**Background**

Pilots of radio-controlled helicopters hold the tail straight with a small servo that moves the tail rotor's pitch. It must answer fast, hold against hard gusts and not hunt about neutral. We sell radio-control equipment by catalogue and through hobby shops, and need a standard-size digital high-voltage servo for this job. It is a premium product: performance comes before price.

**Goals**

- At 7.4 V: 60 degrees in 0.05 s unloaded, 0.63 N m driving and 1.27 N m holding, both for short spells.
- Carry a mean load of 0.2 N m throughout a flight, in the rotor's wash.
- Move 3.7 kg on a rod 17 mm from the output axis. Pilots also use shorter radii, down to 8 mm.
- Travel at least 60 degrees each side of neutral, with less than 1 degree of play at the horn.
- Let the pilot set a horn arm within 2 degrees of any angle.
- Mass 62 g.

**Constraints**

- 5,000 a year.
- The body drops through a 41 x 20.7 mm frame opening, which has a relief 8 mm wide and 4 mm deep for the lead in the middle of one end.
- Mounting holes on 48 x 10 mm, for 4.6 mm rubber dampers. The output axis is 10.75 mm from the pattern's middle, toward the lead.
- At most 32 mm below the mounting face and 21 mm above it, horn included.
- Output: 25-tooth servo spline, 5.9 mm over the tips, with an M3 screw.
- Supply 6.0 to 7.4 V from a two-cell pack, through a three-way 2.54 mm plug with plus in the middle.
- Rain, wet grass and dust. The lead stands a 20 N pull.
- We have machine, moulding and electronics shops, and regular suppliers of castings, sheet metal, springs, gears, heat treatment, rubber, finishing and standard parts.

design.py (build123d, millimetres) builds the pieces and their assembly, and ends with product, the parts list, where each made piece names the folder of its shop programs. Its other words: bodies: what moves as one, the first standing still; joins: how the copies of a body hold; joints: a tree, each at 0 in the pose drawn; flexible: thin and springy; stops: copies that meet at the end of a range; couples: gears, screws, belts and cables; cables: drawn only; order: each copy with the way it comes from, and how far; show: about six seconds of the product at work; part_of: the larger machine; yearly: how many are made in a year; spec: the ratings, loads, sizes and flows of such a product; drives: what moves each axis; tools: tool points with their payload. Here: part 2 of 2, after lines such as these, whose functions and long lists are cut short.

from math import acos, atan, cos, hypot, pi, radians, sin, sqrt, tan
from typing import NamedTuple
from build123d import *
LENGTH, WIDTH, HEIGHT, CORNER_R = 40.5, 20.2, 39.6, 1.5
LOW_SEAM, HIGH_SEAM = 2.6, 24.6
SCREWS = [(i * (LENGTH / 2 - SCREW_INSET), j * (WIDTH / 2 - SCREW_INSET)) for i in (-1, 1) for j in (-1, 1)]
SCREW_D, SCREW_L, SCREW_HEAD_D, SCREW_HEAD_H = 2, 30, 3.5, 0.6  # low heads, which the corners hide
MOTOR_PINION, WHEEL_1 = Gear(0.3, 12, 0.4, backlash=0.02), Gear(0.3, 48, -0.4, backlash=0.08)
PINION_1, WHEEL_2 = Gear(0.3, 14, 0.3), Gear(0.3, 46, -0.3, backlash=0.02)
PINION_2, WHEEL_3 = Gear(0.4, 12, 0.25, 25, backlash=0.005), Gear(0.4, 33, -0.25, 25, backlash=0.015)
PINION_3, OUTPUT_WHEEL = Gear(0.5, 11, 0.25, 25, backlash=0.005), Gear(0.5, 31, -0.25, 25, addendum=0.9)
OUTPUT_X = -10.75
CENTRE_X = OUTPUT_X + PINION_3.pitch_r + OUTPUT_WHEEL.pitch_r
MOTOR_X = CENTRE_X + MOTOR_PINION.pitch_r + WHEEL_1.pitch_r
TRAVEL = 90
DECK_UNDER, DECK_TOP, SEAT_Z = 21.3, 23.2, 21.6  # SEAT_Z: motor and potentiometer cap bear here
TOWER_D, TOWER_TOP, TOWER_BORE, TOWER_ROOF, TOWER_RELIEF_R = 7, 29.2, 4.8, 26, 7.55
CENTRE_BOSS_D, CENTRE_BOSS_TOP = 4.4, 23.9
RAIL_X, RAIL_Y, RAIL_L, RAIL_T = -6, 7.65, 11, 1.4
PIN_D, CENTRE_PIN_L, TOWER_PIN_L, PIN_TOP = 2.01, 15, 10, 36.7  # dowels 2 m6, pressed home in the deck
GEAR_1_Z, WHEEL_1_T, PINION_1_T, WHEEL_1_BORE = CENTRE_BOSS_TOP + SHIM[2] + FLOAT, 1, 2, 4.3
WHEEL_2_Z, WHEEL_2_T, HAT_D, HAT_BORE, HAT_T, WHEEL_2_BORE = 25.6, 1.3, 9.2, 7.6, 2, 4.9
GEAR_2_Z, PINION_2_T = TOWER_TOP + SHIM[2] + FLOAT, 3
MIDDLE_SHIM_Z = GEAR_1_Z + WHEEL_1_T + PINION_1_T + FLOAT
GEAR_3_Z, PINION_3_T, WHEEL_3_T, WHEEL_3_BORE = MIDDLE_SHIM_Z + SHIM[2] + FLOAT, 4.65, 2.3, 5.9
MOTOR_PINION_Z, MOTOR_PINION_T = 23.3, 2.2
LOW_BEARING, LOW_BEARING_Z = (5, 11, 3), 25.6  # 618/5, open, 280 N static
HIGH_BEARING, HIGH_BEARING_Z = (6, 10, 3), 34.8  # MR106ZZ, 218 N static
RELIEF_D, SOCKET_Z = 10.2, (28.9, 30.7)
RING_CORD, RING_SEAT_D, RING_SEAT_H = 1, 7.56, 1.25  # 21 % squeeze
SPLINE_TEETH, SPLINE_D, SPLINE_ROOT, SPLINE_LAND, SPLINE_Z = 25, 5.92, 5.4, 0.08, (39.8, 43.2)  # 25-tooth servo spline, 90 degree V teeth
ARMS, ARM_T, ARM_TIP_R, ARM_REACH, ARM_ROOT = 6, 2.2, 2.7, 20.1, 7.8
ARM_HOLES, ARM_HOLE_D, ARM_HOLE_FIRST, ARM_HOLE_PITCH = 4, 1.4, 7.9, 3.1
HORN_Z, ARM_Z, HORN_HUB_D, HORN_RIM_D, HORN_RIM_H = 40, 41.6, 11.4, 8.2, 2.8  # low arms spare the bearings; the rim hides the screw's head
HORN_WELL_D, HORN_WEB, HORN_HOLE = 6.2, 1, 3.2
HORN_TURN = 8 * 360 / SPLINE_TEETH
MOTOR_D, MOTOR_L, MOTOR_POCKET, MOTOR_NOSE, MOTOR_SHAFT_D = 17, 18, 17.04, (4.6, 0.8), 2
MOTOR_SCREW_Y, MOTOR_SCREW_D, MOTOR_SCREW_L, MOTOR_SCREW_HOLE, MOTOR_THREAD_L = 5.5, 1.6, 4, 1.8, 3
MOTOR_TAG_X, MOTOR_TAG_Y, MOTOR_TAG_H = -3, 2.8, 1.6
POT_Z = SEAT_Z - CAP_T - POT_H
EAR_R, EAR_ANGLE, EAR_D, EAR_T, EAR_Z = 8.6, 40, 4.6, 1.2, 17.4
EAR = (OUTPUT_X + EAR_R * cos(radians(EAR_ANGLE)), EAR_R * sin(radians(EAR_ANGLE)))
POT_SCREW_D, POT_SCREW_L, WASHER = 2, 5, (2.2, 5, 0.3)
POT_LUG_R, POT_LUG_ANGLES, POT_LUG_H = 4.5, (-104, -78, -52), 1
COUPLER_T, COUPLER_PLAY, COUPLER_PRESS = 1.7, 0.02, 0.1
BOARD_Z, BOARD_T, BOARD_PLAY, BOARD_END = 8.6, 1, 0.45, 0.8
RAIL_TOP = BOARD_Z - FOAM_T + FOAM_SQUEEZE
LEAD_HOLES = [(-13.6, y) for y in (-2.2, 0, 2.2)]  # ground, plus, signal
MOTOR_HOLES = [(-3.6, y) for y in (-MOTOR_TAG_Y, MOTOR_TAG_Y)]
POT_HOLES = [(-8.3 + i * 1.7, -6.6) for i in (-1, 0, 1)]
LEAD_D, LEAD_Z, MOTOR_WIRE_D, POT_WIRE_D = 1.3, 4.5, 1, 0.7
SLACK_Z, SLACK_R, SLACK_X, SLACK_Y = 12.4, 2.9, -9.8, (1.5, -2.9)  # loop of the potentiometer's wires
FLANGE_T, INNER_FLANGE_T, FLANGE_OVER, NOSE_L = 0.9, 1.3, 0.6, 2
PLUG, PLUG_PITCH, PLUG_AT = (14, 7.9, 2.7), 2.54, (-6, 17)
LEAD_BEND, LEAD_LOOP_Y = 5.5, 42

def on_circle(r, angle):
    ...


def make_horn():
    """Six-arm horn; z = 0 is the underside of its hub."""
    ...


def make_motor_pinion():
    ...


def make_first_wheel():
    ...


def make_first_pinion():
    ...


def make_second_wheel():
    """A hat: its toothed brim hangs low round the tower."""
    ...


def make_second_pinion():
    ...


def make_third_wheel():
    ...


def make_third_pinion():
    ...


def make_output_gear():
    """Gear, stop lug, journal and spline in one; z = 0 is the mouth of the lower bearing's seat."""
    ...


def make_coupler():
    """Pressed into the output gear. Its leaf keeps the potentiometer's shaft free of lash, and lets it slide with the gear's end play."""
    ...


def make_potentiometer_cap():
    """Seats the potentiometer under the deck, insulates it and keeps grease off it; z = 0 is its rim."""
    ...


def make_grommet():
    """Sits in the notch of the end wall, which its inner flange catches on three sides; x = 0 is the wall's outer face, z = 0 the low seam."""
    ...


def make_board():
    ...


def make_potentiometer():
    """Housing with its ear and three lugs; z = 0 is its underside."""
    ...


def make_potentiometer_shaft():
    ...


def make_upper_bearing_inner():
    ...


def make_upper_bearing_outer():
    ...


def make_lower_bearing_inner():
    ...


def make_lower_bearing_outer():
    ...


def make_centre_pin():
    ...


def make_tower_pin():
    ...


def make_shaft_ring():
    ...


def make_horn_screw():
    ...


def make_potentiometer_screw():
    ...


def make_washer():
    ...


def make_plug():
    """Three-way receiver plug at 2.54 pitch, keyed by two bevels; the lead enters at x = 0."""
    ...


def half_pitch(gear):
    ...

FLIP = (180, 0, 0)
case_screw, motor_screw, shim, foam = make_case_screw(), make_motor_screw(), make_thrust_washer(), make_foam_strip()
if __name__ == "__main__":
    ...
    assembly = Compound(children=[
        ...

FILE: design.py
        Location((MOTOR_X, 0, MOTOR_PINION_Z + MOTOR_PINION_T), FLIP) * Rot(*half_pitch(MOTOR_PINION)) * make_motor_pinion(),  # Motor pinion-1
        Location((CENTRE_X, 0, PIN_TOP - CENTRE_PIN_L)) * make_centre_pin(),  # Centre pin-1
        Location((MOTOR_X, 0, PIN_TOP - TOWER_PIN_L)) * make_tower_pin(),  # Tower pin-1
        *[Location((x, 0, z)) * shim for x, z in ((CENTRE_X, CENTRE_BOSS_TOP), (MOTOR_X, TOWER_TOP), (CENTRE_X, MIDDLE_SHIM_Z))],  # Thrust washer
        Location((CENTRE_X, 0, GEAR_1_Z)) * make_first_wheel(),  # First wheel-1
        Location((CENTRE_X, 0, GEAR_1_Z)) * make_first_pinion(),  # First pinion-1
        Location((MOTOR_X, 0, WHEEL_2_Z), half_pitch(WHEEL_2)) * make_second_wheel(),  # Second wheel-1
        Location((MOTOR_X, 0, GEAR_2_Z), half_pitch(PINION_2)) * make_second_pinion(),  # Second pinion-1
        Location((CENTRE_X, 0, GEAR_3_Z + PINION_3_T + WHEEL_3_T), FLIP) * make_third_wheel(),  # Third wheel-1
        Location((CENTRE_X, 0, GEAR_3_Z + PINION_3_T + WHEEL_3_T), FLIP) * make_third_pinion(),  # Third pinion-1
        Location((OUTPUT_X, 0, LOW_BEARING_Z)) * make_output_gear(),  # Output gear-1
        Location((OUTPUT_X, 0, LOW_BEARING_Z)) * make_lower_bearing_inner(),  # Lower bearing inner-1
        Location((OUTPUT_X, 0, LOW_BEARING_Z)) * make_lower_bearing_outer(),  # Lower bearing outer-1
        Location((OUTPUT_X, 0, HIGH_BEARING_Z)) * make_upper_bearing_inner(),  # Upper bearing inner-1
        Location((OUTPUT_X, 0, HIGH_BEARING_Z)) * make_upper_bearing_outer(),  # Upper bearing outer-1
        Location((OUTPUT_X, 0, HIGH_BEARING_Z + HIGH_BEARING[2] + RING_SEAT_H - RING_CORD / 2)) * make_shaft_ring(),  # Shaft ring-1
        Location((OUTPUT_X, 0, HORN_Z), (0, 0, HORN_TURN)) * make_horn(),  # Horn-1
        Location((OUTPUT_X, 0, SPLINE_Z[1] + HORN_WEB), (0, 0, 20)) * make_horn_screw(),  # Horn screw-1
        Location((OUTPUT_X, 0, SOCKET_Z[1] - COUPLER_T)) * make_coupler(),  # Coupler-1
        Location((OUTPUT_X, 0, POT_Z)) * make_potentiometer(),  # Potentiometer-1
        Location((OUTPUT_X, 0, POT_Z)) * make_potentiometer_shaft(),  # Potentiometer shaft-1
        Location((OUTPUT_X, 0, EAR_Z)) * make_potentiometer_cap(),  # Potentiometer cap-1
        Location((*EAR, EAR_Z - EAR_T - WASHER[2])) * make_washer(),  # Washer-1
        Location((*EAR, EAR_Z - EAR_T - WASHER[2]), FLIP) * make_potentiometer_screw(),  # Potentiometer screw-1
        Location((0, 0, BOARD_Z)) * make_board(),  # Board-1
        *[Location((RAIL_X, j * RAIL_Y, RAIL_TOP)) * foam for j in (-1, 1)],  # Foam strip
        Location((-LENGTH / 2, 0, LOW_SEAM)) * make_grommet(),  # Grommet-1
        Location((*PLUG_AT, 0)) * make_plug(),  # Plug-1
    ])

BLACK = "#38363a plastic"
MOTOR = "coreless DC motor 17 x 18, 7.4 V, 20500 rpm, 16.6 mN m and 4.8 A at stall, knurled 2 mm shaft"
POT = "rotary potentiometer 5 kohm, 220 degrees, 11 mm, 3 mm shaft with one flat"
UPPER, LOWER = "ball bearing MR106ZZ 6 x 10 x 3", "open ball bearing 618/5, 5 x 11 x 3"
# wheels heat-treated as sold (yield 900 MPa), pinions hardened to 48 HRC and the output gear to 38
GEAR_STEEL = {"material": "alloy steel 42CrMo4", "finish": "steel"}

u, v = on_circle(ARM_HOLE_FIRST + (ARM_HOLES - 1) * ARM_HOLE_PITCH, radians(HORN_TURN - 90))
TOOL_POINT = [OUTPUT_X + u, v, ARM_Z + ARM_T]


def hinge(name, x, z):
    return {"name": name, "type": "hinge", "on": "case", "moves": name, "at": [x, 0, z], "axis": [0, 0, 1]}


def mesh(follows, drive, small, large, between):
    return {"follows": follows, "drive": drive, "ratio": -large.teeth / small.teeth, "between": between}


def wire(d, colour, points):
    return {"d": d, "finish": f"{colour} plastic", "through": [["case", list(at), list(way)] for at, way in points]}


def beside(middle, offset):
    """Points and directions that lie offset to the right of a path of (x, y, z, heading)."""
    points = []
    for x, y, z, heading in middle:
        u, v = on_circle(1, radians(heading))
        points.append(((x + offset * v, y - offset * u, z), (u, v, 0)))
    return points


def lead_core(k, colour):
    """One core of the flat lead, k places from its middle: board, grommet, a loop on the floor, plug."""
    r, x, y, floor = LEAD_BEND, -LENGTH / 2 - FLANGE_T - NOSE_L, PLUG_AT[1], LEAD_D / 2
    middle = [(-LENGTH / 2 + 2.6, 0, LEAD_Z, 180), (x, 0, LEAD_Z, 180), (x - r, r, LEAD_Z, 90), (x - r, 25, floor, 90), (x - r, LEAD_LOOP_Y, floor, 90),
              (x, LEAD_LOOP_Y + r, floor, 0), (x + r, LEAD_LOOP_Y, floor, -90), (x + r, y + r, floor, -90), (x + 2 * r, y, floor, 0)]
    points = [((*LEAD_HOLES[k + 1], BOARD_Z + 0.2), (0, 0, -1)), *beside(middle, k * LEAD_D)]
    points += [((PLUG_AT[0] + reach, y - k * PLUG_PITCH, PLUG[2] / 2), (1, 0, 0)) for reach in (0, 2.9)]
    return wire(LEAD_D, colour, points)


def motor_wire(hole, colour):
    (x, y), z, r = hole, SEAT_Z - MOTOR_L - 1, 3.8
    return wire(MOTOR_WIRE_D, colour, [((MOTOR_X + MOTOR_TAG_X - 0.2, y, z), (-1, 0, 0)), ((x + r, y, z), (-1, 0, 0)), ((x, y, z + r), (0, 0, 1)), ((x, y, BOARD_Z + 0.2), (0, 0, 1))])


def potentiometer_wire(k, colour):
    """One of three wires side by side, k places from the middle. Their loop lets the board come out of the case to be soldered."""
    r, (far, near), (x, y) = SLACK_R, SLACK_Y, POT_HOLES[1 - k]
    u, v = on_circle(POT_LUG_R, radians(POT_LUG_ANGLES[k + 1]))
    drop = POT_Z - POT_LUG_H - SLACK_Z
    points = [((OUTPUT_X + u, v, SLACK_Z + drop), (0, 0, -1)), ((OUTPUT_X + u, v + drop, SLACK_Z), (0, 1, 0))]
    middle = [(SLACK_X, far, 90), (SLACK_X - r, far + r, 180), (SLACK_X - 2 * r, far, -90), (SLACK_X - 2 * r, near, -90), (SLACK_X - r, near - r, 0)]
    if k < 1:
        middle.append((x - r, near - r, 0))
    points += beside([(px, py, SLACK_Z, heading) for px, py, heading in middle], k * (POT_WIRE_D + 0.05))
    return wire(POT_WIRE_D, colour, [*points, ((x, y, BOARD_Z + BOARD_T - 0.2), (0, 0, -1))])


def put(*copies, way=1, travel=25):
    return {"put": list(copies), "from": [0, 0, way], "travel": travel}


product = {
    "name": "Digital high-voltage RC servo",
    "yearly": 5000,
    "part_of": "radio-controlled helicopter",
    "pieces": {
        "Middle case": {"folder": "middle_case", "material": "aluminium A380", "finish": "#36423f paint", "inside": "aluminium"},
        "Top cover": {"folder": "top_cover", "material": "PA6-GF30", "finish": BLACK},
        "Bottom cover": {"folder": "bottom_cover", "material": "PA6-GF30", "finish": BLACK},
        "Horn": {"folder": "horn", "material": "PA6-GF30", "finish": BLACK},
        "Label": {"folder": "label", "material": "PC", "finish": "#f09a1a plastic"},
        "Motor pinion": {"folder": "motor_pinion", "material": "brass C360", "finish": "brass"},
        "First wheel": {"folder": "first_wheel", "material": "aluminium 7075-T6", "finish": "aluminium"},  # hard anodised
        "First pinion": {"folder": "first_pinion", **GEAR_STEEL},
        "Second wheel": {"folder": "second_wheel", **GEAR_STEEL},
        "Second pinion": {"folder": "second_pinion", **GEAR_STEEL},
        "Third wheel": {"folder": "third_wheel", **GEAR_STEEL},
        "Third pinion": {"folder": "third_pinion", **GEAR_STEEL},
        "Output gear": {"folder": "output_gear", **GEAR_STEEL, "finish": "blackened steel"},
        "Coupler": {"folder": "coupler", "material": "acetal (POM)", "finish": "white plastic", "flexible": True},  # its leaf is drawn as moulded, and the shaft bends it aside
        "Potentiometer cap": {"folder": "potentiometer_cap", "material": "acetal (POM)", "finish": "white plastic"},
        "Grommet": {"folder": "grommet", "material": "rubber NBR", "finish": "black rubber"},
        "Board": {"folder": "board", "material": "FR4", "finish": "green plastic"},
        "Motor": {"bought": MOTOR, "material": "steel", "finish": "nickel", "grams": 17.8,
                  "threads": [{"male": False, "d": MOTOR_SCREW_D, "pitch": 0.35, "from": [0, j * MOTOR_SCREW_Y, 0], "to": [0, j * MOTOR_SCREW_Y, -MOTOR_THREAD_L]} for j in (-1, 1)]},
        "Motor rotor": {"bought": MOTOR, "material": "steel", "finish": "copper", "grams": 2.5},
        "Potentiometer": {"bought": POT, "material": "PBT-GF30", "finish": "#24508c plastic", "grams": 1.2},
        "Potentiometer shaft": {"bought": POT, "material": "brass", "finish": "nickel", "grams": 0.7},
        "Upper bearing inner": {"bought": UPPER, "material": "steel", "finish": "steel", "grams": 0.25},
        "Upper bearing outer": {"bought": UPPER, "material": "steel", "finish": "steel", "grams": 0.45},
        "Lower bearing inner": {"bought": LOWER, "material": "steel", "finish": "steel", "grams": 0.35},
        "Lower bearing outer": {"bought": LOWER, "material": "steel", "finish": "steel", "grams": 0.8},
        "Centre pin": {"bought": "hardened and ground dowel pin m6 2 x 15", "material": "steel", "finish": "steel"},
        "Tower pin": {"bought": "hardened and ground dowel pin m6 2 x 10", "material": "steel", "finish": "steel"},
        "Thrust washer": {"bought": "shim washer 2.1 x 3.5 x 0.2", "material": "phosphor bronze", "finish": "bronze"},
        "Upper seal": {"bought": "O-ring 30 x 0.8 NBR, 50 Shore A", "material": "rubber NBR", "finish": "black rubber"},
        "Lower seal": {"bought": "O-ring 30 x 0.8 NBR, 50 Shore A", "material": "rubber NBR", "finish": "black rubber"},
        "Shaft ring": {"bought": "ORING 6x1", "material": "rubber NBR"},
        "Foam strip": {"bought": "self-adhesive silicone foam tape, 2 mm thick, to 200 C", "material": "foam", "finish": "black foam"},
        "Case screw": {"bought": "thread-forming low pan head screw for plastics 2 x 30, cross recess", "material": "steel", "finish": "blackened steel",
                       "threads": [{"male": True, "d": SCREW_D, "pitch": -0.6, "from": [0, 0, 10 - SCREW_L], "to": [0, 0, -SCREW_L]}]},
        "Horn screw": {"bought": "ISO7045 M3x6", "finish": "blackened steel"},
        "Motor screw": {"bought": "ISO7045 M1.6x4"},
        "Potentiometer screw": {"bought": "ISO7045 M2x5"},
        "Washer": {"bought": "ISO7089 M2"},
        "Plug": {"bought": "servo plug for power and signal, three ways at 2.54 mm, keyed, 3 A, 5 A briefly", "material": "PBT-GF30", "finish": "black plastic", "grams": 0.5},
    },
    "bodies": {
        "case": ["Middle case-1"],
        "output": ["Output gear-1", "Coupler-1", "Potentiometer shaft-1", "Lower bearing outer-1", "Upper bearing inner-1", "Horn-1", "Horn screw-1"],
        "third gear": ["Third wheel-1", "Third pinion-1"],
        "second gear": ["Second wheel-1", "Second pinion-1"],
        "first gear": ["First wheel-1", "First pinion-1"],
        "rotor": ["Motor rotor-1", "Motor pinion-1"],
    },
    "joins": [
        ["Motor pinion-1", "Motor rotor-1", "press"],
        ["First pinion-1", "First wheel-1", "press"],
        ["Second pinion-1", "Second wheel-1", "press"],
        ["Third pinion-1", "Third wheel-1", "press"],
        ["Centre pin-1", "Middle case-1", "press"],
        ["Tower pin-1", "Middle case-1", "press"],
        ["Coupler-1", "Output gear-1", "press"],
        ["Lower bearing outer-1", "Output gear-1", "press"],
        ["Upper bearing outer-1", "Top cover-1", "press"],
        ["Label-1", "Top cover-1", "glue"],
        ["Foam strip-1", "Bottom cover-1", "glue"],
        ["Foam strip-2", "Bottom cover-1", "glue"],
    ],
    "joints": [
        {**hinge("output", OUTPUT_X, HIGH_BEARING_Z), "range": [-TRAVEL, TRAVEL]},
        hinge("third gear", CENTRE_X, GEAR_3_Z + PINION_3_T),
        hinge("second gear", MOTOR_X, GEAR_2_Z + HAT_T),
        hinge("first gear", CENTRE_X, GEAR_1_Z + WHEEL_1_T),
        hinge("rotor", MOTOR_X, SEAT_Z),
    ],
    "stops": [{"joint": "output", "at": i * TRAVEL, "between": ["Output gear-1", "Top cover-1"]} for i in (-1, 1)],
    "couples": [
        mesh("third gear", "output", PINION_3, OUTPUT_WHEEL, ["Third pinion-1", "Output gear-1"]),
        mesh("second gear", "third gear", PINION_2, WHEEL_3, ["Second pinion-1", "Third wheel-1"]),
        mesh("first gear", "second gear", PINION_1, WHEEL_2, ["First pinion-1", "Second wheel-1"]),
        mesh("rotor", "first gear", MOTOR_PINION, WHEEL_1, ["Motor pinion-1", "First wheel-1"]),
    ],
    "drives": [{"joint": "output", "by": ["Motor-1", "Motor rotor-1"], "rated": 0.63, "peak": 1.27, "speed": 1200, "brake": False}],
    # Rated load: 6.4 kg cm on a rod in the outermost hole
    "tools": [{"on": "Horn-1", "at": TOOL_POINT, "payload_kg": 3.7}],
    # Rail 1: 6.0 to 7.4 V from the model's pack, 4.8 A at stall, by the lead's red and brown cores (22 AWG) to J1; it feeds the H-bridge Q1 to Q4.
    # Rail 2: 3.3 V, 10 mA, from the regulator U2; it feeds the controller U1, the current amplifier U3 and the potentiometer.
    # Motor: driven by Q1 to Q4 through the two wires from M1. U1 switches each of the four; Q1 and Q4 together short the motor to brake it.
    # The low sides carry the pulses; after a high side is switched off, U1 waits 40 microseconds before it switches on the low side under it.
    # U1 limits the current to 4.8 A by the shunt R8 and U3, in reversals too, and reads the case's temperature by the thermistor RT1.
    # Potentiometer: read by U1 through the three wires from RV1, 30 mm long.
    # Command: the lead's orange core, to U1. There is no holding brake and no stop button; taking the supply away frees the drive.
    "cables": [
        *[lead_core(k, colour) for k, colour in zip((-1, 0, 1), ("brown", "red", "orange"))],
        *[motor_wire(hole, colour) for hole, colour in zip(MOTOR_HOLES, ("black", "red"))],
        *[potentiometer_wire(k, colour) for k, colour in zip((-1, 0, 1), ("red", "white", "black"))],
    ],
    "spec": {
        "grams": 62, "volts": 7.4,
        "loads": [{"joint": "output", "newton_metres": 1.27}],  # the holding torque
    },
    "order": [
        {"put": ["Middle case-1"]},
        {"group": "motor", "steps": [{"put": ["Motor-1", "Motor rotor-1"]}, put("Motor pinion-1")]},
        put("@motor", way=-1, travel=30),
        put("Motor screw-1", "Motor screw-2"),
        put("Centre pin-1", "Tower pin-1"),
        put("Thrust washer-1", "Thrust washer-2"),
        {"group": "first gear", "steps": [{"put": ["First wheel-1"]}, put("First pinion-1")]},
        put("@first gear"),
        put("Thrust washer-3"),
        {"group": "second gear", "steps": [{"put": ["Second wheel-1"]}, put("Second pinion-1")]},
        put("@second gear"),
        {"group": "output gear", "steps": [{"put": ["Output gear-1"]}, put("Coupler-1", way=-1),
                                           put("Lower bearing inner-1", "Lower bearing outer-1", way=-1)]},
        put("@output gear"),
        {"group": "third gear", "steps": [{"put": ["Third wheel-1"]}, put("Third pinion-1", way=-1)]},
        put("@third gear"),
        put("Upper seal-1"),
        {"group": "top cover", "steps": [{"put": ["Top cover-1"]}, put("Shaft ring-1", way=-1), put("Upper bearing inner-1", "Upper bearing outer-1", way=-1)]},
        put("@top cover"),
        # The output is turned until the flat drops in; the potentiometer centres itself in the coupler, and its screw then draws it on to its seat
        put("Potentiometer cap-1", way=-1),
        put("Potentiometer-1", "Potentiometer shaft-1", way=-1, travel=35),
        put("Washer-1", way=-1),
        put("Potentiometer screw-1", way=-1),
        # The five wires are soldered with the board outside the mouth, and fold in behind it; lead, grommet and plug hang on it
        put("Board-1", way=-1),
        put("Grommet-1", way=-1),
        {"group": "bottom cover", "steps": [{"put": ["Bottom cover-1"]}, put("Lower seal-1"), put("Foam strip-1", "Foam strip-2")]},
        put("@bottom cover", way=-1),
        put(*(f"Case screw-{k + 1}" for k in range(len(SCREWS))), way=-1, travel=35),
        put("Label-1"),
        put("Horn-1"),
        put("Horn screw-1"),
        put("Plug-1"),
    ],
    "show": [{"move": {"output": 60}, "seconds": 1}, {"move": {"output": -60}, "seconds": 1.5}, {"move": {"output": 85}, "seconds": 1.5},
             {"move": {"output": -85}, "seconds": 1.5}, {"move": {"output": 0}, "seconds": 1}],
}
